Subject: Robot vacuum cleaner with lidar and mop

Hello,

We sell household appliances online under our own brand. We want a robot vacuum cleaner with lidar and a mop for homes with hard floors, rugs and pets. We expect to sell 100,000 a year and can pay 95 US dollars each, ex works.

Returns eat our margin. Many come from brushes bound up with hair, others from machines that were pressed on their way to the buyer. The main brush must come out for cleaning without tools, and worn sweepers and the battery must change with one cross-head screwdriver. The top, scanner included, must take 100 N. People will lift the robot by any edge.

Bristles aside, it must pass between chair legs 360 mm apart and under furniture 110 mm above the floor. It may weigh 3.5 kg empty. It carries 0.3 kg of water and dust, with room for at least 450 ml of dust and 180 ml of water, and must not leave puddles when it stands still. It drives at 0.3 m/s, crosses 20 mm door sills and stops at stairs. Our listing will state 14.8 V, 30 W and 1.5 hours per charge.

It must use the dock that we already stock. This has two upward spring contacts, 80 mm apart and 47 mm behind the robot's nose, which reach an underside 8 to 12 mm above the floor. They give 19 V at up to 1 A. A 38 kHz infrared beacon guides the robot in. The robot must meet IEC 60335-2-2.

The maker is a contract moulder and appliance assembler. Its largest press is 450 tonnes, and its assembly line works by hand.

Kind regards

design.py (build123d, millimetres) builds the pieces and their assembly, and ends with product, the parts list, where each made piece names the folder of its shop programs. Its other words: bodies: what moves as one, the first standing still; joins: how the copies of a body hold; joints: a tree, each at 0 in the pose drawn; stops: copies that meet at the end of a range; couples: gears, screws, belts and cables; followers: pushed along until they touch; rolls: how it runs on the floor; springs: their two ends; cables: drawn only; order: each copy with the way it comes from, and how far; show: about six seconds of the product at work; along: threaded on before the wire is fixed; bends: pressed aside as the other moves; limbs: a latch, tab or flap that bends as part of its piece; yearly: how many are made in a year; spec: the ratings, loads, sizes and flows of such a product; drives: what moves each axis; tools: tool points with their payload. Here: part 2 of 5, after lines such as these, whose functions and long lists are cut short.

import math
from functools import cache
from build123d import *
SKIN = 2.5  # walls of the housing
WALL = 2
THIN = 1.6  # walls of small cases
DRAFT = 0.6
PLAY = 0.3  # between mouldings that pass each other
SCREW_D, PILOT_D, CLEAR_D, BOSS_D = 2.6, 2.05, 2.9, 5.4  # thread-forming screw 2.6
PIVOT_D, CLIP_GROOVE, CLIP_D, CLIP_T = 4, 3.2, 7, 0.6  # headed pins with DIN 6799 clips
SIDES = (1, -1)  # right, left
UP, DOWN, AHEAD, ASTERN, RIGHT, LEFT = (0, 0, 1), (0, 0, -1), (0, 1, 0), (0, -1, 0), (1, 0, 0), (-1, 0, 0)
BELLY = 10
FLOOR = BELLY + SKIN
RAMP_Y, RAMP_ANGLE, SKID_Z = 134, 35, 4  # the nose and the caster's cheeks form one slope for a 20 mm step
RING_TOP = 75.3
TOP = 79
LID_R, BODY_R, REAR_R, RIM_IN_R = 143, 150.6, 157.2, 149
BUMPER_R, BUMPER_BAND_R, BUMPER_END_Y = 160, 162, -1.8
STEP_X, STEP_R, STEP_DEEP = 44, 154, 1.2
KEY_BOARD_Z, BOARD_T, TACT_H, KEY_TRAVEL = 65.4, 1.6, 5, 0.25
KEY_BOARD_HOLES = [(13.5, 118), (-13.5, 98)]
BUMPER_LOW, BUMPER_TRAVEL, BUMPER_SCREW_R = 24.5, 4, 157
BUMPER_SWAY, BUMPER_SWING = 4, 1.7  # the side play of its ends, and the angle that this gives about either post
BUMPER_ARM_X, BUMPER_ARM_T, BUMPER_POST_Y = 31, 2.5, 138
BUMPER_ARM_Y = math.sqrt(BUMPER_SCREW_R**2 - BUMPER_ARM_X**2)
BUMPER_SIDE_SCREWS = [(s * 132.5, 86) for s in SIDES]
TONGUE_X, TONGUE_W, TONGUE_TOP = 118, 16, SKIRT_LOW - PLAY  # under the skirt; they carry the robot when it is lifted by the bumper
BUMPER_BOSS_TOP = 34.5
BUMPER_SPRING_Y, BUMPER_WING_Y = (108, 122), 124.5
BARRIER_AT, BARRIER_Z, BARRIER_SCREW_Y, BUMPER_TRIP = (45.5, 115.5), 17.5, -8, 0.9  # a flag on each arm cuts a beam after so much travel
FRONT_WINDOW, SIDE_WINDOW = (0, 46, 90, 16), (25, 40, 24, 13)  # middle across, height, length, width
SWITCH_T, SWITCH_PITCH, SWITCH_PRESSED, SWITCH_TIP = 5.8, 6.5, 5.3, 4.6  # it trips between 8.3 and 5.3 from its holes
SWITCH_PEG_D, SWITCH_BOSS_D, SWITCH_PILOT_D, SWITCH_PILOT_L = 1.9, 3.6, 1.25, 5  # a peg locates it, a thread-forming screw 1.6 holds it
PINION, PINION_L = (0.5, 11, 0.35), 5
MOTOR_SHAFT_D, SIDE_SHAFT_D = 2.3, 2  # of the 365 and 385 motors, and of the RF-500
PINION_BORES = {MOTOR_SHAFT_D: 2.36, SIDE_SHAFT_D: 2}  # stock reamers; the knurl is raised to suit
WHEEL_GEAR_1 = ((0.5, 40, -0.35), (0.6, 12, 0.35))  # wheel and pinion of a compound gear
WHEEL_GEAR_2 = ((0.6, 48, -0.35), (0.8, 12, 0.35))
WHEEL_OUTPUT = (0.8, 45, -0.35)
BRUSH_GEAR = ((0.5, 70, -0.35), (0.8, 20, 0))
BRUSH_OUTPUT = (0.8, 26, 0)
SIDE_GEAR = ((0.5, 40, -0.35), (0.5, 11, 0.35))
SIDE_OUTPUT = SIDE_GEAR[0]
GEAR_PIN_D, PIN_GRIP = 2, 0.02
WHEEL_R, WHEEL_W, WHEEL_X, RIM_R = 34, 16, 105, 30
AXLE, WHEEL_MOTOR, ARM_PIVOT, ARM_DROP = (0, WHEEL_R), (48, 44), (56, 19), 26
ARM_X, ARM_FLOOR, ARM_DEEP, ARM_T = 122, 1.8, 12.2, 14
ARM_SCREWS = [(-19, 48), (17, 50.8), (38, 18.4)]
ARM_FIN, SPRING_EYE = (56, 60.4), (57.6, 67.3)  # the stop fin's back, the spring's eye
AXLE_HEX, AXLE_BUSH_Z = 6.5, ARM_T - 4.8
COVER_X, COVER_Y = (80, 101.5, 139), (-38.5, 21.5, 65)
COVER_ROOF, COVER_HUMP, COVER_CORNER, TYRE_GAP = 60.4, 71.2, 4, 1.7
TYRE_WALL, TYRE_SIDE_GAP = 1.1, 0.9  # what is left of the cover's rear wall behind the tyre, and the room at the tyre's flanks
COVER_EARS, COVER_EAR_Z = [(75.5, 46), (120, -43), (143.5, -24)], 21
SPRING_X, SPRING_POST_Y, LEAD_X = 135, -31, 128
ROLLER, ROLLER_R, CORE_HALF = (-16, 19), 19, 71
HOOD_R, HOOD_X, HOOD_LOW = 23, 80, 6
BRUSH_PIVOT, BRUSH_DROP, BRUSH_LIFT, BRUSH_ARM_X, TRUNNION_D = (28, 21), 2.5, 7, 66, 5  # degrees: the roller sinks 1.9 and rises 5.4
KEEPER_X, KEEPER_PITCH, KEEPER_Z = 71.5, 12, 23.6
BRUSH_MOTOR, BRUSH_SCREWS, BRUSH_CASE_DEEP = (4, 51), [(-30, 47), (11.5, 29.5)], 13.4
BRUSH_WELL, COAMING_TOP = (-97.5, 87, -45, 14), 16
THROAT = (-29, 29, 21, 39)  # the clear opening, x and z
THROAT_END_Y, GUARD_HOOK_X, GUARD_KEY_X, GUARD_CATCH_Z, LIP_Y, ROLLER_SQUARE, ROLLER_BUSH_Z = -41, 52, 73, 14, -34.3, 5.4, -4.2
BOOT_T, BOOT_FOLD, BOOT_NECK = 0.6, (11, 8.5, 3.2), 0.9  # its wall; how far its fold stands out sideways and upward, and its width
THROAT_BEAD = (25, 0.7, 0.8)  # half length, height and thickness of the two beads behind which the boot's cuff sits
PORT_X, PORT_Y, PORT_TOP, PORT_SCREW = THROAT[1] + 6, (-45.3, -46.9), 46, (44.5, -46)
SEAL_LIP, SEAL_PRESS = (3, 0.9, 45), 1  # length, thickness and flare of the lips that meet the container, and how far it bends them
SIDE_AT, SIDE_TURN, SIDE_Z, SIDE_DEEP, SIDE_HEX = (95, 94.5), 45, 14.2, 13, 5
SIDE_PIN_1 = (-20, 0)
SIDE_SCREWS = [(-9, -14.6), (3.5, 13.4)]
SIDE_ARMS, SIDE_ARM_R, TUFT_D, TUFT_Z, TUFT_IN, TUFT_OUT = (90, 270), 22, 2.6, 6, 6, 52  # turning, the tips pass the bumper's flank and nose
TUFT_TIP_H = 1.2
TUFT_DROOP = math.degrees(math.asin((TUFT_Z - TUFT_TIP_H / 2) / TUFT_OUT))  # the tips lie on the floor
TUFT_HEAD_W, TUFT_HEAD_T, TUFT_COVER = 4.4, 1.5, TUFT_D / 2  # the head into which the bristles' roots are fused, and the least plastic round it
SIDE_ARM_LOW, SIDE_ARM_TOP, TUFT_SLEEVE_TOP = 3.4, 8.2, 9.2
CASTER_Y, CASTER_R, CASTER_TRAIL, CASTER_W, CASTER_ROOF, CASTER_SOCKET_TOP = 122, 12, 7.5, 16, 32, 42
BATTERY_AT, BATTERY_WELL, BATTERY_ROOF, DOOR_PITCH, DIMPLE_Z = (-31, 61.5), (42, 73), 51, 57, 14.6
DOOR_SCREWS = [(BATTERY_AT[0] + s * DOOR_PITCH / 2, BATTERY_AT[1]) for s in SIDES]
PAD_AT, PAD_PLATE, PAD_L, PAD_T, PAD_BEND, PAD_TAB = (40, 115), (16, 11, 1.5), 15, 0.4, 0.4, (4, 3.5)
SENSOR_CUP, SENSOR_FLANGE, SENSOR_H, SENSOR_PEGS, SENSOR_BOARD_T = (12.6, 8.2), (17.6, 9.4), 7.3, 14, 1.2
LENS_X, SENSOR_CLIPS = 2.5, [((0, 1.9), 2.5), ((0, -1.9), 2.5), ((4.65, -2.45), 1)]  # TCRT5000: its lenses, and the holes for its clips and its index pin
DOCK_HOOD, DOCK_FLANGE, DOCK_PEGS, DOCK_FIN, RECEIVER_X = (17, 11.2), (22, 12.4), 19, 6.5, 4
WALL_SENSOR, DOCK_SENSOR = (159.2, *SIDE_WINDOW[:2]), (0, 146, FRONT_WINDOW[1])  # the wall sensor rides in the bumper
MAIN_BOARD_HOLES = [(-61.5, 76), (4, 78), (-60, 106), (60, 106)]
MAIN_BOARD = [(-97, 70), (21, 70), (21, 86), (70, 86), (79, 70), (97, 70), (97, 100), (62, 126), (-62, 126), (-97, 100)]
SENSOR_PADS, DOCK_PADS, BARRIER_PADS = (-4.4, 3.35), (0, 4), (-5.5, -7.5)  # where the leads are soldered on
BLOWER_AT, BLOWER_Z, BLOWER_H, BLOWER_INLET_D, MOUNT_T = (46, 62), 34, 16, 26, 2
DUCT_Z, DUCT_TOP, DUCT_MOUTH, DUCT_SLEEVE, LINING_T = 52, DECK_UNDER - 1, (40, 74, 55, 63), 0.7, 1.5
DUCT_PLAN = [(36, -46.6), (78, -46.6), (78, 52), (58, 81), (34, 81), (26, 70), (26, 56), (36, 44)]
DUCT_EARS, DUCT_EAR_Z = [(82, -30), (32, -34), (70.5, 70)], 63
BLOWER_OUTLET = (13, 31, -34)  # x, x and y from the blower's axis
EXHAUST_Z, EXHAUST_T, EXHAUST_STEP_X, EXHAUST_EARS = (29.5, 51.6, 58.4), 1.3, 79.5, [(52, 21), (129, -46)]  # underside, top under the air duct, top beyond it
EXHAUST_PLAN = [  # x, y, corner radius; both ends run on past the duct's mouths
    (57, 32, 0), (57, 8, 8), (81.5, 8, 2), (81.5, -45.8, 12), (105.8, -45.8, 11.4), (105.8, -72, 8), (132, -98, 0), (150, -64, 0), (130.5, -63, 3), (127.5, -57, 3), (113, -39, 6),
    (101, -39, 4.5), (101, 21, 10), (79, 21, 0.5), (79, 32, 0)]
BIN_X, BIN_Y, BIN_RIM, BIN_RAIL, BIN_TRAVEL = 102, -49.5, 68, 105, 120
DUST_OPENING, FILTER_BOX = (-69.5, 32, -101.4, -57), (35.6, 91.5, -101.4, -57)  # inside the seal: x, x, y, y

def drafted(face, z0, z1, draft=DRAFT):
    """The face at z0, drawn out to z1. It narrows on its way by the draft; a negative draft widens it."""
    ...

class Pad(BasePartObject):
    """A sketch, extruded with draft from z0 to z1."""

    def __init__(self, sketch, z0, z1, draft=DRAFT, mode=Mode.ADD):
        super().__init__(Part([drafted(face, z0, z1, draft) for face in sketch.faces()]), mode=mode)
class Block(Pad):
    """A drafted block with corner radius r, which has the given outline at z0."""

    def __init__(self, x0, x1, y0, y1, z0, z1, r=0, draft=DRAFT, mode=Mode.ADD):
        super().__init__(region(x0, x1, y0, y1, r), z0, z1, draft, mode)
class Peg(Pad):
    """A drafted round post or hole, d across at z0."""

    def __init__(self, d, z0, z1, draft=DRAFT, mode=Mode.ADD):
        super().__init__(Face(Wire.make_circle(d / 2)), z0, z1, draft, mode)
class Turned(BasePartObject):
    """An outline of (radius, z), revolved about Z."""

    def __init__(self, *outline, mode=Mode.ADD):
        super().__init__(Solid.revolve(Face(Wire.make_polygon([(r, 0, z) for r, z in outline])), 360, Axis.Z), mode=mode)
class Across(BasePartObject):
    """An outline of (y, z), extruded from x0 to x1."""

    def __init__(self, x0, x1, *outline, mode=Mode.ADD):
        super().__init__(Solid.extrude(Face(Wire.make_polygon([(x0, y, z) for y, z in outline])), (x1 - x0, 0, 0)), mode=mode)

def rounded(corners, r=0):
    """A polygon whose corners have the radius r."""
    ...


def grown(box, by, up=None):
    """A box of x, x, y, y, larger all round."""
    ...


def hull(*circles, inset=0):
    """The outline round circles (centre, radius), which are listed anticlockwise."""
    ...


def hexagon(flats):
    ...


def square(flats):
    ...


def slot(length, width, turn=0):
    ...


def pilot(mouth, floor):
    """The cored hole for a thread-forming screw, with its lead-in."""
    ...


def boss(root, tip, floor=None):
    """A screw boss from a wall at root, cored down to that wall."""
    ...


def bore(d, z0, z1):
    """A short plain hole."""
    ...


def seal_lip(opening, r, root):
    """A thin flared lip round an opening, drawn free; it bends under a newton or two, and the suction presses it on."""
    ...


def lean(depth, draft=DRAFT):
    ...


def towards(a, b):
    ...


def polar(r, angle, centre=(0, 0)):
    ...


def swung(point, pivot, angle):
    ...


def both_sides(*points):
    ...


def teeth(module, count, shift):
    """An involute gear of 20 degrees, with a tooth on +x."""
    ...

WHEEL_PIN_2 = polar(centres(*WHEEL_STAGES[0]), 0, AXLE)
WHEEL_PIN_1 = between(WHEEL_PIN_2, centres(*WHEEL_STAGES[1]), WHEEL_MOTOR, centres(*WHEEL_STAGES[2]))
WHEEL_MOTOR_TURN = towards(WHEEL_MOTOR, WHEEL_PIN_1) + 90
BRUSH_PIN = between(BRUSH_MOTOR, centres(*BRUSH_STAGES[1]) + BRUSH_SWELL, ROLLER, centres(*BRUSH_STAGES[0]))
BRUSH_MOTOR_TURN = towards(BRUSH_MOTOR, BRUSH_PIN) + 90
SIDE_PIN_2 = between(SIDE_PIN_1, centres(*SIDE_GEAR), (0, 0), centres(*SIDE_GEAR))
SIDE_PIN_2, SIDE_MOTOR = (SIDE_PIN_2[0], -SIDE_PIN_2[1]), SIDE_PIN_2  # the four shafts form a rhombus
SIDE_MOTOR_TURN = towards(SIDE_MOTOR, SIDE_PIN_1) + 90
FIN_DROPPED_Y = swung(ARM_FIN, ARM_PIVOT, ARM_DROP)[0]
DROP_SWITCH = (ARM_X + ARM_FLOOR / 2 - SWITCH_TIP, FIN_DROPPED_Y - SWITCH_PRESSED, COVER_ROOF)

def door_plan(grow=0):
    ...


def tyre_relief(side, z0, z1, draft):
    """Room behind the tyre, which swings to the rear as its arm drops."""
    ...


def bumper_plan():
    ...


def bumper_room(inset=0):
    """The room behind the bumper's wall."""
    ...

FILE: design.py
def window(size, plane, grow=0, draft=-1):
    """A prism through the bumper's wall in the shape of a window."""
    across, z, length, width = size
    with BuildPart() as prism:
        with Locations(plane), Locations((across, z)):
            Pad(slot(length + 2 * grow, width + 2 * grow), 148, 166, draft)
    return prism.part


FRONTWARD = Plane(origin=(0, 0, 0), x_dir=(-1, 0, 0), z_dir=(0, 1, 0))


BUMPER_UNDER = RING_TOP + 0.2
BUMPER_END_R = (BODY_R + BUMPER_SWAY + 0.8, BODY_R + BUMPER_SWAY)  # inside its end walls, at the floor and under the flange


def make_bumper():
    """A push from ahead slides it back on both posts; one from the side swings it about the far post, so that only the near beam is cut."""
    cut = Mode.SUBTRACT
    under = BUMPER_UNDER
    with BuildPart() as bumper:
        with BuildPart():
            Pad(bumper_plan(), TOP - 4, BUMPER_LOW, -DRAFT)
            Pad(bumper_plan(), TOP - 4, TOP)
        Turned((0, 0), (165, 0), (165, TOP - 5), (BUMPER_R + 0.1, TOP - 1.6), (BUMPER_R, TOP - 0.6), (BUMPER_R - 0.6, TOP), (0, TOP), mode=Mode.INTERSECT)
        with BuildPart(mode=cut):  # the flange rides on the upper shell at its middle and its ends
            add(bumper_room())
            Block(-STEP_X - 2, STEP_X + 2, 130, 170, under, TOP, draft=-20, mode=cut)
            Block(-170, 170, -10, 6, under, TOP, draft=-20, mode=cut)
        Turned((0, 0), (BUMPER_END_R[0], 0), (BUMPER_END_R[1], under), (RIM_IN_R - 0.3, under), (RIM_IN_R - 0.2, TOP - 0.5), (RIM_IN_R + 0.3, TOP), (0, TOP), mode=cut)
        for s in SIDES:  # the ends fall away toward the gaps
            facet = Plane(origin=(s * RIM_IN_R, 4, TOP), z_dir=(s * -0.18, -0.33, 1))
            with Locations(facet):
                Box(40, 40, 4, align=(Align.CENTER, Align.CENTER, Align.MIN), mode=cut)
        with BuildSketch() as step:
            with BuildLine():
                crest = polar(STEP_R, 77)
                ThreePointArc(crest, (0, STEP_R), (-crest[0], crest[1]))
                for s in SIDES:
                    ThreePointArc((s * crest[0], crest[1]), (s * (STEP_X - 2.9), 146.6), (s * STEP_X, 141))
                Line((STEP_X, 141), (-STEP_X, 141))
            make_face()
        Pad(step.sketch, TOP - STEP_DEEP, TOP + 1, -10, cut)
        # windows, tongues and screw bosses
        add([window(FRONT_WINDOW, FRONTWARD), window(SIDE_WINDOW, Plane.YZ)], mode=cut)
        for s, (x, y) in zip(SIDES, BUMPER_SIDE_SCREWS):
            rear, front = y - TONGUE_W / 2, y + TONGUE_W / 2
            Pad(rounded([(s * TONGUE_X, front), (s * TONGUE_X, rear), (x + s * 8.5, rear), (x - s * 1.7, front)]), BUMPER_LOW, TONGUE_TOP, 0)
        for points, foot in ((both_sides((BUMPER_ARM_X, BUMPER_ARM_Y)), BUMPER_LOW + BUMPER_ARM_T), (BUMPER_SIDE_SCREWS, BUMPER_LOW)):
            with Locations(*[Location(p, towards((0, 0), p) - 90) for p in points]):
                Peg(BOSS_D, foot, BUMPER_BOSS_TOP, -DRAFT)
                Block(-1.5, 1.5, 0, 3.6, foot, BUMPER_BOSS_TOP, draft=-DRAFT)
                pilot(foot, BUMPER_BOSS_TOP - 1)
    return bumper.part


def pane(size, plane):
    """An infrared window, flush outside, with a flange that is welded to the inside of the bumper"""
    with BuildPart() as glass:
        add(bumper_room(0.2 - SKIN))
        add(window(size, plane, 0, 0), mode=Mode.INTERSECT)
        with BuildPart():
            add(bumper_room())
            add(window(size, plane, 2, 0), mode=Mode.INTERSECT)
        add(bumper_room(1.2), mode=Mode.SUBTRACT)
    return glass.part


def make_front_window():
    return pane(FRONT_WINDOW, FRONTWARD)


WALL_PLACE = Location(Plane(WALL_SENSOR, x_dir=ASTERN, z_dir=LEFT))


def wall_sensor_room():
    w, h = SENSOR_CUP
    with BuildPart() as room:
        with Locations(WALL_PLACE):
            Block(-w / 2 - 0.1, w / 2 + 0.1, -h / 2 - 0.1, h / 2 + 0.1, SENSOR_H - 1.2, -3, 1)
    return room.part


def make_side_window():
    """A collar carries the wall sensor, which looks out through it with no pane in its light"""
    w, h = SENSOR_CUP
    with BuildPart() as bezel:
        add(pane(SIDE_WINDOW, Plane.YZ))
        with Locations(WALL_PLACE):
            Block(-w / 2 - 1.5, w / 2 + 1.5, -h / 2 - 1.5, h / 2 + 1.5, SENSOR_H - 1.2, 1.5, 2, -DRAFT)
            for s in SIDES:  # a fork grips its lead
                Block(SENSOR_PADS[0] + s * 0.55, SENSOR_PADS[0] + s * 1.8, -h / 2 - 2.4, -h / 2 - 0.9, SENSOR_H + 4, 2, draft=-DRAFT)
        add(wall_sensor_room(), mode=Mode.SUBTRACT)
    return bezel.part

def make_bumper_strip():
    """Closes the bumper from below and clamps its arms"""
    with BuildPart() as strip:
        Pad(bumper_plan(), BUMPER_LOW, BUMPER_LOW - WALL, 3)
        bore(2 * (BODY_R + 3), 0, TOP)
        with BuildPart(mode=Mode.SUBTRACT):  # side play, also past the corners of the wheel covers
            Peg(2 * (BODY_R + BUMPER_SWAY + 1.5), 0, TOP, 0)
            Block(-170, 170, -10, COVER_Y[2] + 12, 0, TOP, draft=0, mode=Mode.INTERSECT)
        with Locations(*both_sides((BUMPER_ARM_X, BUMPER_ARM_Y)), *BUMPER_SIDE_SCREWS):
            bore(CLEAR_D, 0, TOP)
        with BuildPart():  # tongues that locate it inside the bumper
            Turned((158.5, BUMPER_LOW), (159.9, BUMPER_LOW), (159.7, BUMPER_LOW + 2), (158.7, BUMPER_LOW + 2))
            with BuildSketch() as sectors:
                for start, end in ((38, 72), (108, 142)):  # clear of the bumper's own tongues
                    Polygon((0, 0), polar(200, start), polar(200, end), align=None)
            extrude(sectors.sketch, TOP, mode=Mode.INTERSECT)
    return strip.part


def make_bumper_arm():
    """The slot's ends are the bumper's stops, the wing carries the flag, the tongue holds the spring"""
    tail, flag = BUMPER_SPRING_Y[1], BARRIER_AT[0] - BUMPER_ARM_X
    with BuildPart() as arm:
        with BuildSketch() as plan:
            Polygon((-6.5, tail), (6.5, tail), (6.5, 146), (3, BUMPER_ARM_Y), (-3, BUMPER_ARM_Y), (-6.5, 146), align=None)
            Polygon((-1.8, tail), (-1.4, tail - 4), (1.4, tail - 4), (1.8, tail), align=None)
            Polygon((5, BUMPER_WING_Y), (flag + 0.8, BUMPER_WING_Y), (flag + 0.8, BUMPER_WING_Y + 2.5), (5, BUMPER_WING_Y + 5), align=None)
            with Locations((0, BUMPER_ARM_Y)):
                Circle(3)
                Circle(CLEAR_D / 2, mode=Mode.SUBTRACT)
            with Locations((0, BUMPER_POST_Y + BUMPER_TRAVEL / 2)):
                RectangleRounded(5.5, 5.2 + BUMPER_TRAVEL, 2, mode=Mode.SUBTRACT)
        extrude(plan.sketch, BUMPER_ARM_T / 2, both=True)
        for end in (3, -3):
            Block(flag - 0.8, flag + 0.8, BARRIER_AT[1] + BUMPER_TRIP, BUMPER_WING_Y + 2, -BUMPER_ARM_T / 2, end)
    return arm.part


def make_battery_door():
    w, l = BATTERY_WELL
    with BuildPart() as door:
        Pad(door_plan(), BELLY, FLOOR)
        with Locations(BATTERY_AT):
            Block(-w / 2 + PLAY, w / 2 - PLAY, -l / 2 + PLAY, l / 2 - PLAY, FLOOR, FLOOR + 1.5, 3, 2)
            Block(-w / 2 + 1.7, w / 2 - 1.7, -l / 2 + 1.3, l / 2 - 1.3, FLOOR, FLOOR + 2, 1.8, -2, Mode.SUBTRACT)
        with Locations(*DOOR_SCREWS):
            Peg(8.8, FLOOR, DIMPLE_Z)
            Peg(5.6, BELLY, DIMPLE_Z - 1.8, mode=Mode.SUBTRACT)
            bore(CLEAR_D, BELLY, DIMPLE_Z)
    return door.part


def make_charging_pad(folded=True):
    """Lies under the floor. Its tabs rise through slots and are folded over; one takes the lead"""
    (wide, reach), r, half, top = PAD_TAB, PAD_BEND + PAD_T / 2, (PAD_L - PAD_T) / 2, SKIN + 1.5 * PAD_T
    with BuildPart() as pad:
        with BuildSketch(Plane.YZ) as section:
            with BuildLine():
                ends = [(half, top), (half - reach, top)] if folded else [(half, top + reach - (2 - math.pi / 2) * r)]
                FilletPolyline(*[(-y, z) for y, z in ends[::-1]], (-half, PAD_T / 2), (half, PAD_T / 2), *ends, radius=r)
            trace(line_width=PAD_T)
        extrude(section.sketch, wide / 2, both=True)
        with BuildSketch() as plate:
            RectangleRounded(*PAD_PLATE)
        extrude(plate.sketch, PAD_T)
    return pad.part


def make_sensor_housing():
    """A black cup with an opening for each lens, and a wall between them that keeps the diode's light off the receiver"""
    (w, h), (fw, fh) = SENSOR_CUP, SENSOR_FLANGE
    with BuildPart() as cup:
        Block(-w / 2, w / 2, -h / 2, h / 2, SENSOR_H - 1.2, 0, 1)
        Block(-fw / 2, fw / 2, -fh / 2, fh / 2, SENSOR_H - 1.2, SENSOR_H, 1.5)
        Block(-w / 2 + 1, w / 2 - 1, -h / 2 + 1, h / 2 - 1, SENSOR_H, 1.1, 0.3, mode=Mode.SUBTRACT)
        Block(-0.6, 0.6, -h / 2 + 0.8, h / 2 - 0.8, 1, SENSOR_H - 4.9)
        with Locations(*both_sides((LENS_X, 0))):
            bore(3.3, 0, 1.1)
        with Locations(*SENSOR_HOLES):
            Peg(1.4, SENSOR_H, SENSOR_H + 2, 0)
    return cup.part


def make_dock_hood():
    """Open to both sides. Its fin shades each receiver from the other's side, so the two give the dock's bearing"""
    (w, h), (fw, fh), seat = DOCK_HOOD, DOCK_FLANGE, SENSOR_H - 1.2
    with BuildPart() as hood:
        Block(-fw / 2, fw / 2, -fh / 2, fh / 2, seat, SENSOR_H, 1.5)
        Block(1 - w / 2, w / 2 - 1, 1.3 - h / 2, h / 2 - 1.3, seat, SENSOR_H, draft=0, mode=Mode.SUBTRACT)
        for s in SIDES:
            Block(-w / 2, w / 2, s * (h / 2 - 1.3), s * h / 2, seat, -DOCK_FIN, draft=0.52)
        Block(-0.7, 0.7, 0.6 - h / 2, h / 2 - 0.6, SENSOR_H, -DOCK_FIN, draft=0.52)
        with Locations(*DOCK_HOLES):
            Peg(1.4, SENSOR_H, SENSOR_H + 2, 0)
    return hood.part


def bare_board(plan, thickness, holes, d, others=()):
    with BuildPart() as board:
        extrude(plan, thickness)
        with Locations(*holes):
            bore(d, 0, thickness)
        for place, size in others:
            with Locations(place):
                bore(size, 0, thickness)
    return board.part


KEY_BOARD = [(-18, 82), (18, 82), (18, 133), (-18, 133)]
SENSOR_BOARD = [(s * SENSOR_FLANGE[0] / 2, t * SENSOR_FLANGE[1] / 2) for s, t in ((-1, -1), (1, -1), (1, 1), (-1, 1))]
SENSOR_HOLES = [(s * SENSOR_PEGS / 2, 0) for s in SIDES]
DOCK_BOARD = [(s * DOCK_FLANGE[0] / 2, t * DOCK_FLANGE[1] / 2) for s, t in ((-1, -1), (1, -1), (1, 1), (-1, 1))]
DOCK_HOLES = [(s * DOCK_PEGS / 2, 0) for s in SIDES]
BUMPER_BOARD = [(-7.5, -11.7), (7.5, -11.7), (7.5, 4), (-7.5, 4)]


def make_main_board():
    return bare_board(rounded(MAIN_BOARD, 2), BOARD_T, MAIN_BOARD_HOLES, CLEAR_D)


def make_key_board():
    return bare_board(rounded(KEY_BOARD, 2), BOARD_T, KEY_BOARD_HOLES, CLEAR_D)


def make_sensor_board(clips=SENSOR_CLIPS):
    return bare_board(rounded(SENSOR_BOARD, 1.5), SENSOR_BOARD_T, SENSOR_HOLES, 1.5, clips)


def make_dock_board():
    return bare_board(rounded(DOCK_BOARD, 1.5), SENSOR_BOARD_T, DOCK_HOLES, 1.5)


def make_bumper_board():
    return bare_board(rounded(BUMPER_BOARD, 1.5), SENSOR_BOARD_T, [(0, BARRIER_SCREW_Y)], CLEAR_D, [((0, 0), 1.5)])


# ---------------------------------------------------------------- wheel modules
# Pieces of the arm are drawn with x forward, y up and z outward; the left ones are mirrored.

def compound_gear(gear, wheel_z, pinion_z, web):
    """A wheel with a pinion on it, turning on a steel pin; the wheel is cored out to a web."""
    wheel, pinion = gear
    rim, hub = wheel[0] * (wheel[1] / 2 - 4.5), pinion[0] * (pinion[1] / 2 + 1.5)
    away = wheel_z[0] if wheel_z[1] == pinion_z[0] else wheel_z[1]
    toward = sum(wheel_z) - away
    with BuildPart() as part:
        Pad(teeth(*wheel), *wheel_z, 0)
        Pad(teeth(*pinion), *pinion_z, 0)
        floor = toward + math.copysign(web, away - toward)
        Turned((2.4, away), (2.5, floor), (rim - 0.1, floor), (rim, away), mode=Mode.SUBTRACT)
        if hub > 8:
            tip = sum(pinion_z) - toward
            Turned((2.4, tip), (2.5, toward), (hub - 4, toward), (hub - 3.9, tip), mode=Mode.SUBTRACT)
        ends = sorted((*wheel_z, *pinion_z))
        Peg(GEAR_PIN_D + 0.06, sum(ends) / 4, ends[0], -0.52, Mode.SUBTRACT)
        Peg(GEAR_PIN_D + 0.06, sum(ends) / 4, ends[-1], -0.52, Mode.SUBTRACT)
    return part.part


def make_wheel_gear_1():
    return compound_gear(WHEEL_GEAR_1, (2.4, 6.4), (6.4, 11.7), 2)


def make_wheel_gear_2():
    return compound_gear(WHEEL_GEAR_2, (7.8, 11.7), (2.4, 7.8), 2)


def make_wheel_output_gear():
    """Gear and axle in one: a journal for the bush, a seat for the 688 bearing and a hexagon that takes the wheel's torque off its screw."""
    with BuildPart() as gear:
        Pad(teeth(*WHEEL_OUTPUT), 2.4, 7.3, 0)
        Turned((5, 7.3), (5.1, 4.6), (14.4, 4.6), (14.5, 7.3), mode=Mode.SUBTRACT)
        Turned((0, ARM_T - 0.2), (1.7, ARM_T - 0.2), (1.96, ARM_T - 0.5), (1.96, AXLE_BUSH_Z - 0.2), (3.2, AXLE_BUSH_Z - 0.2), (3.3, 7.3), (4.9, 7.3), (4.9, 2.4), (4.8, 0),
               (4.01, 0), (4.01, -4.7), (3.8, -5), (0, -5))
        Pad(hexagon(AXLE_HEX), -5, -10.8)
        pilot(-10.8, 7)
    return gear.part


def pinion(shaft):
    """It is pressed onto the knurl while an anvil backs the rear end of the shaft."""
    with BuildPart() as gear:
        Pad(teeth(*PINION), 0, PINION_L, 0)
        bore(PINION_BORES[shaft], 0, PINION_L)
    return gear.part


def make_drive_pinion():
    return pinion(MOTOR_SHAFT_D)


def make_side_pinion():
    return pinion(SIDE_SHAFT_D)


def arm_plan(inset=0):
    return hull((AXLE, 21.2), (ARM_PIVOT, 4.6), (WHEEL_MOTOR, 12.5), (AXLE, 21.2), (ARM_SCREWS[0], 5), inset=inset)


def motor_seat(centre, turn, pitch, boss_d, screw_d, z0, z1):
    """Holes for a motor's centring boss and its two face screws."""
    with Locations(centre):
        bore(boss_d + 0.1, z0, z1)
        with Locations(polar(pitch / 2, turn), polar(-pitch / 2, turn)):
            bore(screw_d + 0.3, z0, z1)


def pin_seat(face, back, thrust):
    """The seat of a gear's pin, in a thrust boss on a wall's face; it ends 0.8 short of back, so the pin is shut in."""
    way = math.copysign(1, face - back)
    Peg(4.2, face + way * thrust, face - way * 0.2, -2)
    bore(GEAR_PIN_D - PIN_GRIP, face + way * thrust, back + way * 0.8)


def make_arm_case(side=1):
    cut = Mode.SUBTRACT
    tube_end = COVER_X[0] + WALL + 0.3 - ARM_X
    with BuildPart() as case:
        Pad(arm_plan(), 0, ARM_DEEP)
        with BuildSketch() as fins:  # one meets the cover's roof, one ends the drop and presses the switch
            Polygon((-4, 54), (4, 54), (3, COVER_ROOF - WALL), (-3, COVER_ROOF - WALL), align=None)
            Polygon(polar(-9, 90 - ARM_DROP, ARM_FIN), (57, 44), (61.8, 44), (61.8, 69.5), polar(10.1, 90 - ARM_DROP, ARM_FIN), align=None)
        extrude(fins.sketch, ARM_FLOOR)
        Pad(arm_plan(THIN), ARM_DEEP, ARM_FLOOR, mode=cut)
        with Locations(AXLE):
            Turned((9.8, 0), (9.7, -5), (8.2, -5), (7.97, -4.7), (7.97, 0))  # seat of the 688 bearing
            bore(13.5, -1, ARM_FLOOR)
        with Locations(ARM_PIVOT):
            Peg(7.2, tube_end, 0.5, -0.52)
            Peg(PIVOT_D + 0.08, tube_end, ARM_FLOOR, -0.52, cut)
        motor_seat(WHEEL_MOTOR, WHEEL_MOTOR_TURN, 16, 10, 2.5, 0, ARM_FLOOR)
        with Locations(WHEEL_PIN_1, WHEEL_PIN_2):
            pin_seat(ARM_FLOOR, 0.1, 0.4)
        with Locations(*ARM_SCREWS):
            bore(CLEAR_D, 0, ARM_FLOOR)
        if side < 0:
            mirror(about=Plane.YZ, mode=Mode.REPLACE)
    return case.part


def make_arm_lid(side=1):
    with BuildPart() as lid:
        Pad(arm_plan(), ARM_DEEP, ARM_T, 2)
        with BuildSketch() as fin:  # the spring hooks into its eye
            y, z = SPRING_EYE
            Polygon((y - 2.8, 50), (60, 46), (y + 2.8, z), (y - 2.8, z), align=None)
            with Locations(SPRING_EYE):
                Circle(2.8)
                Circle(1, mode=Mode.SUBTRACT)
        Pad(fin.sketch, ARM_DEEP, ARM_T, 0)
        with Locations(*ARM_SCREWS):
            boss(ARM_DEEP, ARM_FLOOR)
        with Locations(AXLE):
            Peg(11.4, AXLE_BUSH_Z, ARM_DEEP, -2)
            bore(7.96, AXLE_BUSH_Z, AXLE_BUSH_Z + 4)  # the sintered bush lies between a lip and the gear's shoulder
            bore(5, AXLE_BUSH_Z, ARM_T)
        with Locations(ARM_PIVOT):
            Peg(7, ARM_T, ARM_T + 0.7, 5)
            bore(PIVOT_D + 0.08, ARM_DEEP, ARM_T + 1)
        with Locations(WHEEL_PIN_1, WHEEL_PIN_2):
            pin_seat(ARM_DEEP, ARM_T - 0.1, 0.3)
        if side < 0:
            mirror(about=Plane.YZ, mode=Mode.REPLACE)
    return lid.part


def make_wheel_hub():
    """z runs from the inner face outward. The inner ring shields the bearing."""
    web, face = 6, ARM_X - WHEEL_X
    with BuildPart() as hub:
        Turned((0, web - WALL), (RIM_R - 1.9, web - WALL), (RIM_R - 1.8, 0), (RIM_R - 0.1, 0), (RIM_R, web - WALL), (RIM_R + 1, web - WALL), (RIM_R + 1, web), (RIM_R, web),
               (RIM_R - 0.15, WHEEL_W), (RIM_R - 1.5, WHEEL_W), (RIM_R - 1.65, web), (12, web), (11.9, WHEEL_W - 0.5), (10.6, WHEEL_W - 0.5), (10.5, web),
               (5.3, web), (5.2, face - 5), (0, face - 5))
        Pad(hexagon(AXLE_HEX + 0.08), face - 5, web, mode=Mode.SUBTRACT)
        bore(CLEAR_D, 0, web)
        with PolarLocations(0, 6):
            Block(5, RIM_R - 1, -0.6, 0.6, 0.5, web - WALL, draft=-1)  # spokes
            Block(RIM_R, RIM_R + 2, 4, 9, web - WALL, web, draft=0, mode=Mode.SUBTRACT)  # the tyre keys into these
    return hub.part


def make_tyre():
    middle = WHEEL_W / 2
    with BuildPart() as tyre:
        Turned((RIM_R - 1, 0), (WHEEL_R - 1, 0), (WHEEL_R - 0.15, 1), (WHEEL_R, middle), (WHEEL_R - 0.15, WHEEL_W - 1), (WHEEL_R - 1, WHEEL_W), (RIM_R - 1, WHEEL_W))
        for start, edge in ((7.5, 0), (0, WHEEL_W)):  # two staggered rows of lugs
            with PolarLocations(0, 24, start):
                Block(WHEEL_R - 1.6, WHEEL_R + 1, -1.6, 1.6, edge, middle, draft=1, mode=Mode.SUBTRACT)
        add(make_wheel_hub(), mode=Mode.SUBTRACT)
    return tyre.part


def cover_body(inset):
    (x0, x1, x2), (y0, y1, y2) = COVER_X, COVER_Y
    with BuildSketch() as plan:
        Polygon((x1 + inset, y0 + inset), (x2 - inset, y0 + inset), (x2 - inset, y2 - inset), (x0 + inset, y2 - inset), (x0 + inset, y1 + inset), (x1 + inset, y1 + inset), align=None)
        fillet(plan.vertices().group_by(Axis.X)[-1], 6 - inset)
        fillet(plan.vertices().group_by(Axis.Y)[0].sort_by(Axis.X)[0], COVER_CORNER - inset)  # the exhaust duct passes here
    with BuildPart() as body:
        Pad(plan.sketch, FLOOR, COVER_ROOF - inset, 0.52)
        Block(x1 + inset, ARM_X + 2.6 - inset, -28 + inset, 26 - inset, FLOOR, COVER_HUMP - inset, draft=0.52)
    return body.part


def make_wheel_cover(side=1):
    """Drawn in place. The arm's fins rise through slots in the roof, which carries the spring and the drop switch."""
    cut = Mode.SUBTRACT
    with BuildPart() as cover:
        add(cover_body(0))
        with Locations(*COVER_EARS):
            Peg(10.2, FLOOR, COVER_EAR_Z + WALL)
        Across(COVER_X[1] + 1, ARM_X + 1.6, (25, COVER_ROOF), (27.4, COVER_ROOF), (25, COVER_ROOF + 2.2))  # backs the wall over the tyre
        add(cover_body(WALL), mode=cut)
        with Locations(Plane.YZ), Locations(AXLE):
            bore(2 * (WHEEL_R + TYRE_GAP), WHEEL_X - TYRE_SIDE_GAP, WHEEL_X + WHEEL_W + TYRE_SIDE_GAP)
        tyre_relief(1, FLOOR, WHEEL_R, 0.52)
        with Locations(*COVER_EARS):
            Peg(6.2, FLOOR, COVER_EAR_Z, mode=cut)
            bore(CLEAR_D, COVER_EAR_Z, COVER_EAR_Z + WALL)
        roof = (COVER_ROOF - WALL, COVER_ROOF)
        Block(ARM_X - 0.6, ARM_X + ARM_FLOOR + 0.6, FIN_DROPPED_Y, 62.5, *roof, draft=0, mode=cut)
        Block(SPRING_X - 3.5, ARM_X + ARM_T + 0.5, 22, 61, *roof, draft=0, mode=cut)
        Block(COVER_X[0] + 2.6, COVER_X[0] + 11, 37, 55, *roof, 2, 0, cut)  # the motor's lead leaves here
        with Locations((SPRING_X, SPRING_POST_Y)):
            boss(COVER_ROOF, SPRING_EYE[1] + 1.2, COVER_ROOF - 0.5)
        x, y, z = DROP_SWITCH
        with Locations((x + SWITCH_PITCH / 2, y)):
            Peg(SWITCH_PEG_D, z, z + 3, 0.52)
        with Locations((x - SWITCH_PITCH / 2, y)):
            Peg(SWITCH_BOSS_D, z - SWITCH_PILOT_L, z - 1, -DRAFT)
            Peg(SWITCH_PILOT_D, z, z - SWITCH_PILOT_L, 0.52, cut)
        for x in (LEAD_X - 1.4, LEAD_X + 1.4):  # a channel keeps the wall sensor's lead out of the slots
            Block(x - 0.55, x + 0.55, 28, 48, COVER_ROOF, COVER_ROOF + 2, draft=2)
        with Locations(Plane.YZ), Locations(ARM_PIVOT):
            bore(PIVOT_D + 0.05, COVER_X[0] - 1, COVER_X[2] + 1)
        if side < 0:
            mirror(about=Plane.YZ, mode=Mode.REPLACE)
    return cover.part


# ---------------------------------------------------------------- caster

def make_caster_fork():
    """About the swivel axis; the roller trails toward -y, and the cheeks lead as skids."""
    top, cheek = CASTER_ROOF - 1, CASTER_W / 2 + 0.4
    with BuildPart() as fork:
        Turned((2.06, top), (4, top), (4, top - 0.4), (17.6, top - 0.4), (19.6, top - 2.4), (19.8, 18), (18.4, 18), (18.2, top - 3.6), (17, top - 2.4), (4, top - 2.4),
               (3.9, top - 4.4), (1.97, top - 4.4), (1.97, top - 0.3))
        with BuildPart():
            for s in SIDES:
                Block(s * cheek, s * (cheek + 2.6), -CASTER_TRAIL - 4.5, 20, SKID_Z, top - 2.2, 1, -0.52)
            Peg(37.6, SKID_Z, top, -0.52, Mode.INTERSECT)
        foot = (RAMP_Y - CASTER_Y, BELLY)
        low, high = (polar(r, RAMP_ANGLE, foot) for r in (-15, 8))
        Across(-15, 15, low, high, (high[0], low[1]), mode=Mode.SUBTRACT)
        Across(-15, 15, (-CASTER_TRAIL - 5, CASTER_R - 4), (-CASTER_TRAIL, SKID_Z), (-CASTER_TRAIL - 5, SKID_Z), mode=Mode.SUBTRACT)
        with Locations(Plane.YZ), Locations((-CASTER_TRAIL, CASTER_R)):
            bore(PIVOT_D + 0.05, -cheek - 3, cheek + 3)
    return fork.part


def make_caster_roller():
    half, r = CASTER_W / 2, PIVOT_D / 2 + 0.05
    with BuildPart() as roller:
        with BuildSketch(Plane.XZ) as section:
            with BuildLine():
                ThreePointArc((CASTER_R - 1.5, -half), (CASTER_R, 0), (CASTER_R - 1.5, half))
                Polyline((CASTER_R - 1.5, half), (9.1, half), (9, 1.2), (3.9, 1.2), (3.8, half), (r + 0.08, half), (r, 0), (r + 0.08, -half), (3.8, -half), (3.9, -1.2), (9, -1.2),
                         (9.1, -half), (CASTER_R - 1.5, -half))
            make_face()
        revolve(section.sketch, Axis.Z)
    return roller.part


STEM_Z = CASTER_ROOF - 5.4
GRIPS = {"Caster stem": CASTER_SOCKET_TOP + 0.1 - STEM_Z, "Caster axle": CASTER_W + 6.4, "Pivot pin": COVER_X[2] - COVER_X[0] + 0.1}  # from the head to the clip
GROOVE_W = CLIP_T + 0.05


def pin_outline(grip):
    r, end = PIVOT_D / 2, grip + 2.4
    return [(0, -1.5), (3.1, -1.5), (3.4, -1.2), (3.4, 0), (r, 0), (r, end - 0.6), (r - 0.3, end), (0, end)]


def headed_pin(grip):
    """z = 0 lies under the head; the groove takes a DIN 6799 clip 3.2."""
    with BuildPart() as pin:
        Turned(*pin_outline(grip))
        Turned((CLIP_GROOVE / 2, grip), (PIVOT_D, grip), (PIVOT_D, grip + GROOVE_W), (CLIP_GROOVE / 2, grip + GROOVE_W), mode=Mode.SUBTRACT)
    return pin.part


def make_caster_stem():
    return headed_pin(GRIPS["Caster stem"])


def make_caster_axle():
    return headed_pin(GRIPS["Caster axle"])


def make_pivot_pin():
    return headed_pin(GRIPS["Pivot pin"])


# ---------------------------------------------------------------- brush deck

def hood(r, x, draft):
    """A half round over the roller on walls that lean out."""
    y, z = ROLLER
    with BuildSketch(Plane.YZ) as section:
        with BuildLine():
            front, rear = polar(r, 1, ROLLER), polar(r, 179, ROLLER)
            ThreePointArc(front, (y, z + r), rear)
            spread = lean(z - HOOD_LOW, 1)
            Polyline(rear, (rear[0] - spread, HOOD_LOW), (front[0] + spread, HOOD_LOW), front)
        make_face()
    with BuildPart() as body:
        extrude(section.sketch, x, both=True)
        Block(-x, x, -80, 80, HOOD_LOW, 60, draft=draft, mode=Mode.INTERSECT)
    return body.part


def hood_room():
    return hood(HOOD_R - WALL, HOOD_X - WALL, DRAFT)


def brush_arm_edge():
    """The lower edge of the deck's arms."""
    y, z = BRUSH_PIVOT
    return [(ROLLER[0] + HOOD_R + 0.2, HOOD_LOW), (BRUSH_WELL[3] - 1.5, z - TRUNNION_D / 2 - 0.5), (y + 3, z - TRUNNION_D / 2 - 0.5)]


def rest_z(y):
    """The underside of a lug at y that meets the chassis when the deck has sunk as far as it can."""
    drop = math.radians(BRUSH_DROP)
    return BRUSH_PIVOT[1] + (COAMING_TOP - BRUSH_PIVOT[1] + (BRUSH_PIVOT[0] - y) * math.sin(drop)) / math.cos(drop)


def make_brush_deck():
    """Drawn in place. It trails on two trunnions; the floor carries its weight, through the roller and the lip."""
    cut = Mode.SUBTRACT
    y, z = BRUSH_PIVOT
    x0, x1, z0, z1 = THROAT
    with BuildPart() as deck:
        add(hood(HOOD_R, HOOD_X, 0))
        with BuildPart():  # the left wall grows into ears for the gear case
            with Locations(Plane.YZ):
                Pad(hull((ROLLER, 12), (BRUSH_SCREWS[1], 4.4), (BRUSH_SCREWS[0], 4.4)), -HOOD_X, 3 - HOOD_X, 0)
                with Locations(BRUSH_MOTOR):
                    bore(29, -HOOD_X, 3 - HOOD_X)
            Block(-HOOD_X - 5, 2.5 - HOOD_X, -80, 80, HOOD_LOW, 60, mode=Mode.INTERSECT)
        with Locations(Plane.XZ):
            Block(x0 - WALL, x1 + WALL, z0 - WALL, z1 + WALL, -THROAT_END_Y, -ROLLER[0] + 4, 4, -DRAFT)
            half, high, thick = THROAT_BEAD
            for a, b in ((z0 - WALL - high, z0), (z1, z1 + WALL + high)):
                Block(-half, half, a, b, -THROAT_END_Y, thick - THROAT_END_Y, draft=0)
        for s in SIDES:
            x = s * BRUSH_ARM_X
            with BuildPart():
                Across(x - 2, x + 2, (0, HOOD_LOW), *brush_arm_edge(), (y + 3, z + 3.5), (0, z + 5))
                Block(x - 1.6, x + 1.6, -20, y + 3, HOOD_LOW, 40, mode=Mode.INTERSECT)
            with Locations(Plane.YZ), Locations(BRUSH_PIVOT):
                Peg(TRUNNION_D, x, s * (KEEPER_X + 2), 0)
            with Locations((s * GUARD_HOOK_X, ROLLER[0])):  # catches for the guard
                Block(-5, 5, -HOOD_R - 1.3, HOOD_R + 1.3, HOOD_LOW, GUARD_CATCH_Z)
        Block(-GUARD_KEY_X - 3, -GUARD_KEY_X + 3, ROLLER[0] - HOOD_R - 3.2, ROLLER[0] - HOOD_R + 1, HOOD_LOW, HOOD_LOW + 2)  # the guard's key lands here if it is turned round
        reach = y - ROLLER[0] + 3
        stop = (DUCT_Z - z - reach * math.sin(math.radians(BRUSH_LIFT))) / math.cos(math.radians(BRUSH_LIFT))
        Block(36.4, 37.8, ROLLER[0] - 3, ROLLER[0] + 3, z + stop, ROLLER[1] + HOOD_R - 1, draft=-1)  # meets the air duct's wall when the deck is fully up
        add(hood_room(), mode=cut)
        with Locations(Plane.XZ):
            Block(x0, x1, z0, z1, -THROAT_END_Y, -ROLLER[0], 2, mode=cut)
        with Locations(Plane.YZ):
            Block(-36, -28, rest_z(-36), rest_z(-36) + 2.5, HOOD_X - 0.5, BRUSH_WELL[1] + WALL, draft=0.52)  # its lower stop
            Pad(hull((ROLLER, 7), ((ROLLER[0], 0), 7)), HOOD_X - 3, HOOD_X, 0, cut)  # for the bearing cap
            with Locations(ROLLER):
                bore(16.2, -HOOD_X, 3 - HOOD_X)
            with Locations(*BRUSH_SCREWS):
                bore(CLEAR_D, -HOOD_X, 3 - HOOD_X)
    return deck.part


def brush_case_plan(inset=0):
    return hull((ROLLER, 13.3), (BRUSH_SCREWS[1], 5), (BRUSH_MOTOR, 12.5), (BRUSH_SCREWS[0], 5), inset=inset)


def make_brush_case():
    with BuildPart() as case:
        Pad(brush_case_plan(), BRUSH_CASE_DEEP, 0)
        Pad(brush_case_plan(THIN), BRUSH_CASE_DEEP, WALL, mode=Mode.SUBTRACT)
        with Locations(ROLLER):
            Peg(16, 0, -5)
            bore(11.94, WALL, ROLLER_BUSH_Z)  # the sintered bush lies between a lip and the gear
            bore(9.4, WALL, -5)
        motor_seat(BRUSH_MOTOR, BRUSH_MOTOR_TURN, 16, 10, 2.5, 0, WALL)
        with Locations(BRUSH_PIN):
            pin_seat(WALL, -0.4, 0.6)
        with Locations(*BRUSH_SCREWS):
            bore(CLEAR_D, 0, WALL)
        mirror(about=Plane.YZ, mode=Mode.REPLACE)
    return case.part


def make_brush_case_lid():
    top = BRUSH_CASE_DEEP + 1.8
    with BuildPart() as lid:
        Pad(brush_case_plan(), BRUSH_CASE_DEEP, top, 2)
        with Locations(*BRUSH_SCREWS):
            boss(BRUSH_CASE_DEEP, WALL)
        with Locations(BRUSH_PIN):
            Peg(4.2, top, top + 1, 2)
            pin_seat(BRUSH_CASE_DEEP, top + 0.2, 0.3)
        with Locations((ROLLER[0] - 8, rest_z(ROLLER[0] - 8) + 1.8)):
            Peg(3.6, top, -BRUSH_WELL[0] - HOOD_X + WALL, 0.52)  # the deck's lower stop
        mirror(about=Plane.YZ, mode=Mode.REPLACE)
    return lid.part


def make_brush_gear():
    return compound_gear(BRUSH_GEAR, (8.8, 12.8), (2.8, 8.8), 2)


def make_brush_output_gear():
    """Its journal turns in the bush, its square drives the roller."""
    with BuildPart() as gear:
        Pad(teeth(*BRUSH_OUTPUT), 3.2, 8.4, 0)
        Turned((4, 8.4), (4.1, 6), (7.3, 6), (7.4, 8.4), mode=Mode.SUBTRACT)
        Peg(13, 3.2, 4, 5, Mode.SUBTRACT)
        Turned((0, 4), (3.98, 4), (3.88, -6.6), (0, -6.6))
        Pad(square(ROLLER_SQUARE), -6.6, -15)
        chamfer(gear.edges().group_by(Axis.Z)[0], 0.4)
        Peg(4, 8.4, -5, 1, Mode.SUBTRACT)
        Peg(2.8, -5, -13, 1, Mode.SUBTRACT)
    return gear.part


DOVETAIL = [(9, -0.9), (8, -0.9), (6.6, -1.7), (6.6, 1.7), (8, 0.9), (9, 0.9)]
CORE_OUTLINE = [swung(p, (0, 0), 90 * k) for k in range(4) for p in [(9, -3.7), *DOVETAIL, (9, 3.7)]]
CORE_HOLE = [polar(7, 45 + 90 * k) for k in range(4)]
BLADE_OUTLINE = [(6.7, -1.5), (8, -0.8), (9.5, -0.8), (ROLLER_R, -0.4), (ROLLER_R, 0.4), (9.5, 0.8), (8, 0.8), (6.7, 1.5)]
LIP_OUTLINE = [(-0.5, 0), (0.5, 0), (0.7, 3.2), (1.3, 4), (0.75, 4), (0.75, 6), (1.7, 6), (1.7, 7), (-1.7, 7), (-1.7, 6), (-0.75, 6), (-0.75, 4), (-1.3, 4), (-0.7, 3.2)]
LIP_HALF, BLADE_HALF, FELT = 68, CORE_HALF - 0.1, (20, 8, 2)


def make_roller_core():
    """An extrusion with four dovetails, for two blades and two rows of bristles."""
    with BuildPart() as core:
        with BuildSketch():
            Polygon(*CORE_OUTLINE, align=None)
            Polygon(*CORE_HOLE, align=None, mode=Mode.SUBTRACT)
        extrude(amount=CORE_HALF, both=True)
    return core.part

def make_roller_blade():
    with BuildPart() as blade:
        with BuildSketch():
            Polygon(*BLADE_OUTLINE, align=None)
        extrude(amount=BLADE_HALF, both=True)
    return blade.part


def make_bristle_strip():
    with BuildPart() as strip:
        with BuildSketch():
            Polygon(*BLADE_OUTLINE[:3], *BLADE_OUTLINE[-3:], align=None)
        extrude(amount=BLADE_HALF, both=True)
        with Locations(*[Location((9.4, 0, 5 * k), (0, 90, 0)) for k in range(-13, 14)]):
            Cone(0.75, 1.9, ROLLER_R - 9.5, align=(Align.CENTER, Align.CENTER, Align.MIN))
    return strip.part


def roller_cap(socket):
    """z = 0 lies on the core's end; the square plug is pressed into the core."""
    half = CORE_HOLE[0][0] + 0.05
    with BuildPart() as cap:
        Peg(25, 0, WALL, 5)
        Block(-half, half, -half, half, 0, -9, 0.5, 0.52)
        socket()
    return cap.part


def make_roller_drive_cap():
    """Its socket is flared, so that the roller tilts out once the guard is off."""
    return roller_cap(lambda: [Pad(square(ROLLER_SQUARE + 0.2), -4, end, draft, Mode.SUBTRACT) for end, draft in ((-7.5, 0), (WALL, -9))])


def make_roller_idle_cap():
    return roller_cap(lambda: bore(3.96, WALL, -7))


def make_felt_washer():
    with BuildPart() as felt:
        with BuildSketch():
            Circle(FELT[0] / 2)
            Circle(FELT[1] / 2, mode=Mode.SUBTRACT)
        extrude(amount=FELT[2])
    return felt.part


def make_bearing_cap():
    """Slides up into the deck's right wall; z = 0 is that wall's outer face, y is up."""
    low = HOOD_LOW - ROLLER[1]
    with BuildPart() as cap:
        with BuildSketch() as tongue:
            Circle(6.9)
            with Locations((0, low / 2)):
                Rectangle(13.8, -low)
        extrude(tongue.sketch, -2.6)
        Block(-10, 10, low, 10, -2.5, -4.9, 3, 2)
        Peg(7.6, 0, 4, 1)
        Peg(7.6, -4.9, -6.8, 1)
        Peg(4.06, 2.4, -6.8, -0.52, Mode.SUBTRACT)  # blind, so that the roller's pin is shut in
    return cap.part


def guard_hook_windows():
    """Under each barb of the guard, where the mould reaches up to it. The barbs slope, so that a pull takes the guard off."""
    with BuildPart() as windows:
        for s in SIDES:
            y = lambda out: ROLLER[0] + s * (HOOD_R + out)
            for x in (GUARD_HOOK_X, -GUARD_HOOK_X):
                Across(x - 3, x + 3, (y(-0.6), 0), (y(1.65), 0), (y(1.45), GUARD_CATCH_Z - 0.2), (y(0.45), GUARD_CATCH_Z + 0.8), (y(-0.4), GUARD_CATCH_Z + 0.8))
    return windows.part


def make_brush_guard():
    cut = Mode.SUBTRACT
    y0 = ROLLER[0]
    with BuildPart() as guard:
        Block(-HOOD_X, HOOD_X + 3, y0 - HOOD_R - 4, y0 + HOOD_R + 4, HOOD_LOW, HOOD_LOW - WALL, 4, 0)
        chamfer(guard.edges().group_by(Axis.Z)[0], 1.1)
        Block(-CORE_HALF - 3, CORE_HALF + 3, y0 - 15, y0 + 15, HOOD_LOW, HOOD_LOW - WALL, 3, -2, cut)
        Block(-LIP_HALF - 0.2, LIP_HALF + 0.2, LIP_Y - 0.7, LIP_Y + 0.7, HOOD_LOW, HOOD_LOW - WALL, draft=0, mode=cut)
        for s in SIDES:
            y = lambda out: y0 + s * (HOOD_R + out)
            for t in SIDES:  # lugs in the hood's corners locate it and take the knocks
                Block(t * (HOOD_X - WALL - 0.2), t * (HOOD_X - 2 * WALL), y(-WALL), y(-WALL - 4.5), HOOD_LOW, HOOD_LOW + 3, draft=3)
            for x in (GUARD_HOOK_X, -GUARD_HOOK_X):
                with BuildPart():
                    Across(x - 3, x + 3, (y(0.6), HOOD_LOW), (y(2.9), HOOD_LOW), (y(2.5), GUARD_CATCH_Z + 3.1), (y(1.7), GUARD_CATCH_Z + 3.1), (y(0.6), GUARD_CATCH_Z + 1))
                    Block(x - 3, x + 3, -60, 30, HOOD_LOW, 20, mode=Mode.INTERSECT)
        add(guard_hook_windows(), mode=cut)
        Block(GUARD_KEY_X - 2.5, GUARD_KEY_X + 2.5, y0 + HOOD_R + 0.7, y0 + HOOD_R + 2.5, HOOD_LOW, HOOD_LOW + 6, draft=1)  # key: it goes on one way only
    return guard.part


def make_guard_lip():
    with BuildPart() as lip:
        Across(-LIP_HALF, LIP_HALF, *LIP_OUTLINE)
    return lip.part


def boot_room():
    """The air's way through the boot."""
    wide, high, length = BOOT_FOLD
    with BuildPart() as room:
        Block(*grown(THROAT, wide - BOOT_T, high - BOOT_T), 0, length, 10 - BOOT_T, 0)
        fillet(room.edges().filter_by(Plane.XY), 1)
        Block(*grown(THROAT, WALL - 0.3), -2, 0, 3.7, 0)
        Block(*THROAT, length, BOOT_LIP_Z, 2, 0)
        Block(*THROAT, BOOT_LIP_Z, BOOT_LIP_Z + SEAL_LIP[0], 2, -SEAL_LIP[2])
    return room.part


BOOT_LIP_Z = THROAT_END_Y - BIN_Y + lean(BIN_RIM - sum(THROAT[2:]) / 2, 0.52) + SEAL_PRESS - SEAL_LIP[0]


def make_suction_boot():
    """A thin bellows from the deck's throat to the fixed port. Its fold rolls as the deck floats, and its lip stays still on the container. z points to the rear from the throat's end."""
    (wide, high, length), (front, rear) = BOOT_FOLD, (THROAT_END_Y - y for y in PORT_Y)
    with BuildPart() as boot:
        Block(*grown(THROAT, wide, high), -BOOT_T, length + BOOT_T, 10, 0)
        fillet(boot.edges().filter_by(Plane.XY), 1 + BOOT_T)
        Block(*grown(THROAT, WALL + 0.7), -1.6, 0, 4.7, 0)  # cuff
        Block(*grown(THROAT, 2.4), length, front, 4.4, 0)  # the port sits between two beads
        Block(*grown(THROAT, BOOT_NECK + 0.1), front, rear, 3, 0)
        Block(*grown(THROAT, 2.4), rear, BOOT_LIP_Z, 4.4, 0)
        add(seal_lip(THROAT, 2, BOOT_LIP_Z))
        add(boot_room(), mode=Mode.SUBTRACT)
    return boot.part


def make_suction_port():
    """Holds the boot's rear end in the wall of the container's bay; z points to the rear, y is up."""
    (front, rear), (x, y) = (-y for y in PORT_Y), PORT_SCREW
    with BuildPart() as port:
        Block(PLAY - PORT_X, PORT_X - PLAY, COAMING_TOP + 0.1, PORT_TOP + 1, front, rear, 1, 0)
        Block(-x - 3, x + 3, PORT_TOP, PORT_TOP + WALL, front, 3 - y, draft=0)
        for s in SIDES:
            Block(s * (x - 3), s * (x + 3), PORT_TOP, PORT_TOP + WALL, front, -3 - y, draft=0)
        Block(*grown(THROAT, BOOT_NECK), front, rear, 2.9, 0, Mode.SUBTRACT)
        with Locations(Plane.XZ), Locations(*both_sides((x, -y))):
            bore(CLEAR_D, -PORT_TOP, -PORT_TOP - WALL)
    return port.part


def make_trunnion_keeper():
    with BuildPart() as keeper:
        Pad(slot(KEEPER_PITCH + 6, 6, 90), 0, WALL, 2)
        with Locations((0, KEEPER_PITCH / 2), (0, -KEEPER_PITCH / 2)):
            bore(CLEAR_D, 0, WALL)
    return keeper.part


# ---------------------------------------------------------------- side brushes

def side_case_plan(inset=0):
    return hull(((0, 0), 12.6), (SIDE_SCREWS[1], 4.8), (SIDE_PIN_2, 12.6), (SIDE_PIN_1, 12.6), (SIDE_MOTOR, 12.6), inset=inset)


def make_side_case():
    with BuildPart() as case:
        Pad(side_case_plan(), SIDE_DEEP, 0)
        Pad(side_case_plan(1.5), SIDE_DEEP, THIN, mode=Mode.SUBTRACT)
        Peg(10.4, 0, BELLY - SIDE_Z)  # the output's bearing, which centres the drive in the chassis
        Peg(7.16, THIN, BELLY - SIDE_Z, -0.52, Mode.SUBTRACT)
        for pin, thrust in ((SIDE_PIN_2, 0.2), (SIDE_PIN_1, 4.2)):
            with Locations(pin):
                Peg(4.2, 0, -1, 2)
                pin_seat(THIN, -1, thrust)
        with Locations(*SIDE_SCREWS):
            bore(CLEAR_D, 0, THIN)
    return case.part


def make_side_case_lid():
    top = SIDE_DEEP + THIN
    with BuildPart() as lid:
        Pad(side_case_plan(), SIDE_DEEP, top, 2)
        with Locations(*SIDE_SCREWS):
            boss(SIDE_DEEP, THIN)
        for pin, thrust in ((SIDE_PIN_2, 4), (SIDE_PIN_1, 0.1)):
            with Locations(pin):
                Peg(3.8, SIDE_DEEP - thrust, SIDE_DEEP + 0.2, -1)
                bore(GEAR_PIN_D - PIN_GRIP, SIDE_DEEP - thrust, top - 0.7)
        bore(3.14, SIDE_DEEP, top)
        motor_seat(SIDE_MOTOR, SIDE_MOTOR_TURN, 17, 6, 2, SIDE_DEEP, top)
    return lid.part


def make_side_gear():
    return compound_gear(SIDE_GEAR, (3.9, 6.8), (0, 3.9), 1.6)


def make_side_output_gear():
    end = BELLY - SIDE_Z - 0.4
    with BuildPart() as gear:
        Pad(teeth(*SIDE_OUTPUT), 1.8, 5.3, 0)
        Turned((3.4, 5.3), (3.5, 3.6), (7.4, 3.6), (7.5, 5.3), mode=Mode.SUBTRACT)
        Turned((0, SIDE_DEEP + THIN - 0.2), (1.48, SIDE_DEEP + THIN - 0.2), (1.5, SIDE_DEEP - 0.2), (1.9, SIDE_DEEP - 0.2), (2, 1.8), (3.5, 1.8), (3.44, end), (0, end))
        Pad(hexagon(SIDE_HEX), end, end - 3)
        pilot(end - 3, 3.6)
    return gear.part


def tuft_place(angle):
    """Where a tuft leaves its arm; z runs along the bristles."""
    return Rotation(0, 0, angle) * Location((SIDE_ARM_R, 0, TUFT_Z), (0, 90 + TUFT_DROOP, 0))


def side_brush_blank():
    """Each arm is cored from below and ends in a sleeve for its tuft. Drafted both ways from the height at which the tufts leave."""
    top, half, sleeve = BELLY - 0.5, TUFT_HEAD_W / 2 + TUFT_COVER, SIDE_ARM_R - TUFT_IN - TUFT_COVER
    with BuildPart() as hub:
        Turned((0, top), (4.6, top), (4.7, 7.8), (8.6, 7.8), (9.4, 7), (9.5, TUFT_Z), (9.4, SIDE_ARM_LOW), (7.9, SIDE_ARM_LOW), (7.8, 5.2), (0, 5.2))
        with Locations(*[Rotation(0, 0, angle) for angle in SIDE_ARMS]):
            for z in (SIDE_ARM_LOW, SIDE_ARM_TOP):
                Block(8.2, SIDE_ARM_R, -half, half, TUFT_Z, z, 0.8, 2)
            Block(sleeve, SIDE_ARM_R, -half, half, TUFT_Z, TUFT_SLEEVE_TOP, 0.8, 2)
            Block(9.8, sleeve, WALL - half, half - WALL, SIDE_ARM_LOW, SIDE_ARM_TOP - WALL, 0.8, 2, Mode.SUBTRACT)
        Pad(hexagon(SIDE_HEX + 0.08), top, top - 2.9, mode=Mode.SUBTRACT)
        bore(CLEAR_D, 0, top)
    return hub.part


def make_side_brush_hub():
    """Moulded round its tufts, whose heads it locks in."""
    tuft = make_bristle_tuft()
    with BuildPart() as hub:
        add(side_brush_blank())
        with Locations(*[tuft_place(angle) for angle in SIDE_ARMS]):
            add(tuft, mode=Mode.SUBTRACT)
    return hub.part


def make_bristle_tuft():
    """A hot die fuses the roots of all its bristles into one head."""
    with BuildPart() as tuft:
        Peg(TUFT_D, TUFT_HEAD_T - TUFT_IN, 1, 0)
        Pad(slot(TUFT_HEAD_W, TUFT_D, 90), -TUFT_IN, TUFT_HEAD_T - TUFT_IN, 0)
        with Locations(*[Location((0, 0, 0.5), (fan, 0, 0)) for fan in (-3, -1.5, 0, 1.5, 3)]):
            Block(-TUFT_TIP_H / 2, TUFT_TIP_H / 2, -0.35, 0.35, 0, TUFT_OUT - 0.5, draft=0)
    return tuft.part


# ---------------------------------------------------------------- air duct and container

def duct_body(inset):
    with BuildSketch() as plan:
        add(rounded(DUCT_PLAN, 2.5))
        if inset:
            offset(amount=-inset)
    return drafted(plan.sketch.face(), DUCT_TOP, DUCT_Z + inset)


def make_air_duct():
    """A trough that a foam lining under the upper shell closes; it leads from the filter to the blower's inlet."""
    cut = Mode.SUBTRACT
    with BuildPart() as duct:
        add(duct_body(0))
        with Locations(*DUCT_EARS):
            Peg(9.6, DUCT_TOP, DUCT_EAR_Z - WALL)
        add(duct_body(THIN), mode=cut)
        with Locations(*DUCT_EARS):
            Peg(6, DUCT_TOP, DUCT_EAR_Z, mode=cut)
            bore(CLEAR_D, DUCT_EAR_Z - WALL, DUCT_EAR_Z)
        with Locations(BLOWER_AT):
            bore(BLOWER_INLET_D, DUCT_Z, DUCT_Z + THIN)
        with Locations(Plane.XZ):
            Block(*grown(DUCT_MOUTH, DUCT_SLEEVE), -DUCT_PLAN[0][1] + 1, -DUCT_PLAN[0][1] - 3, 1 + DUCT_SLEEVE, 0, cut)
    return duct.part


DUCT_GASKET = (DUCT_MOUTH[1] - DUCT_MOUTH[0], DUCT_MOUTH[3] - DUCT_MOUTH[2], DUCT_PLAN[0][1] - BIN_Y + SEAL_PRESS - SEAL_LIP[0])  # opening, and the thickness of its base
EXHAUST_GASKET = (EXHAUST_PLAN[0][0] - BLOWER_AT[0], EXHAUST_PLAN[-1][0] - BLOWER_AT[0], EXHAUST_Z[0] - BLOWER_Z, EXHAUST_Z[1] - BLOWER_Z)
BLOWER_MOUTH = grown((*BLOWER_OUTLET[:2], 0, BLOWER_H), -THIN)
BLOWER_GASKET = (BLOWER_INLET_D + 10, BLOWER_INLET_D, 3)
LINING_AT = tuple((min(v) + max(v)) / 2 for v in zip(*DUCT_PLAN))
LINING = [(x - LINING_AT[0], y - LINING_AT[1]) for x, y in DUCT_PLAN]
FILTER_SIZE = (FILTER_BOX[1] - FILTER_BOX[0], FILTER_BOX[3] - FILTER_BOX[2])
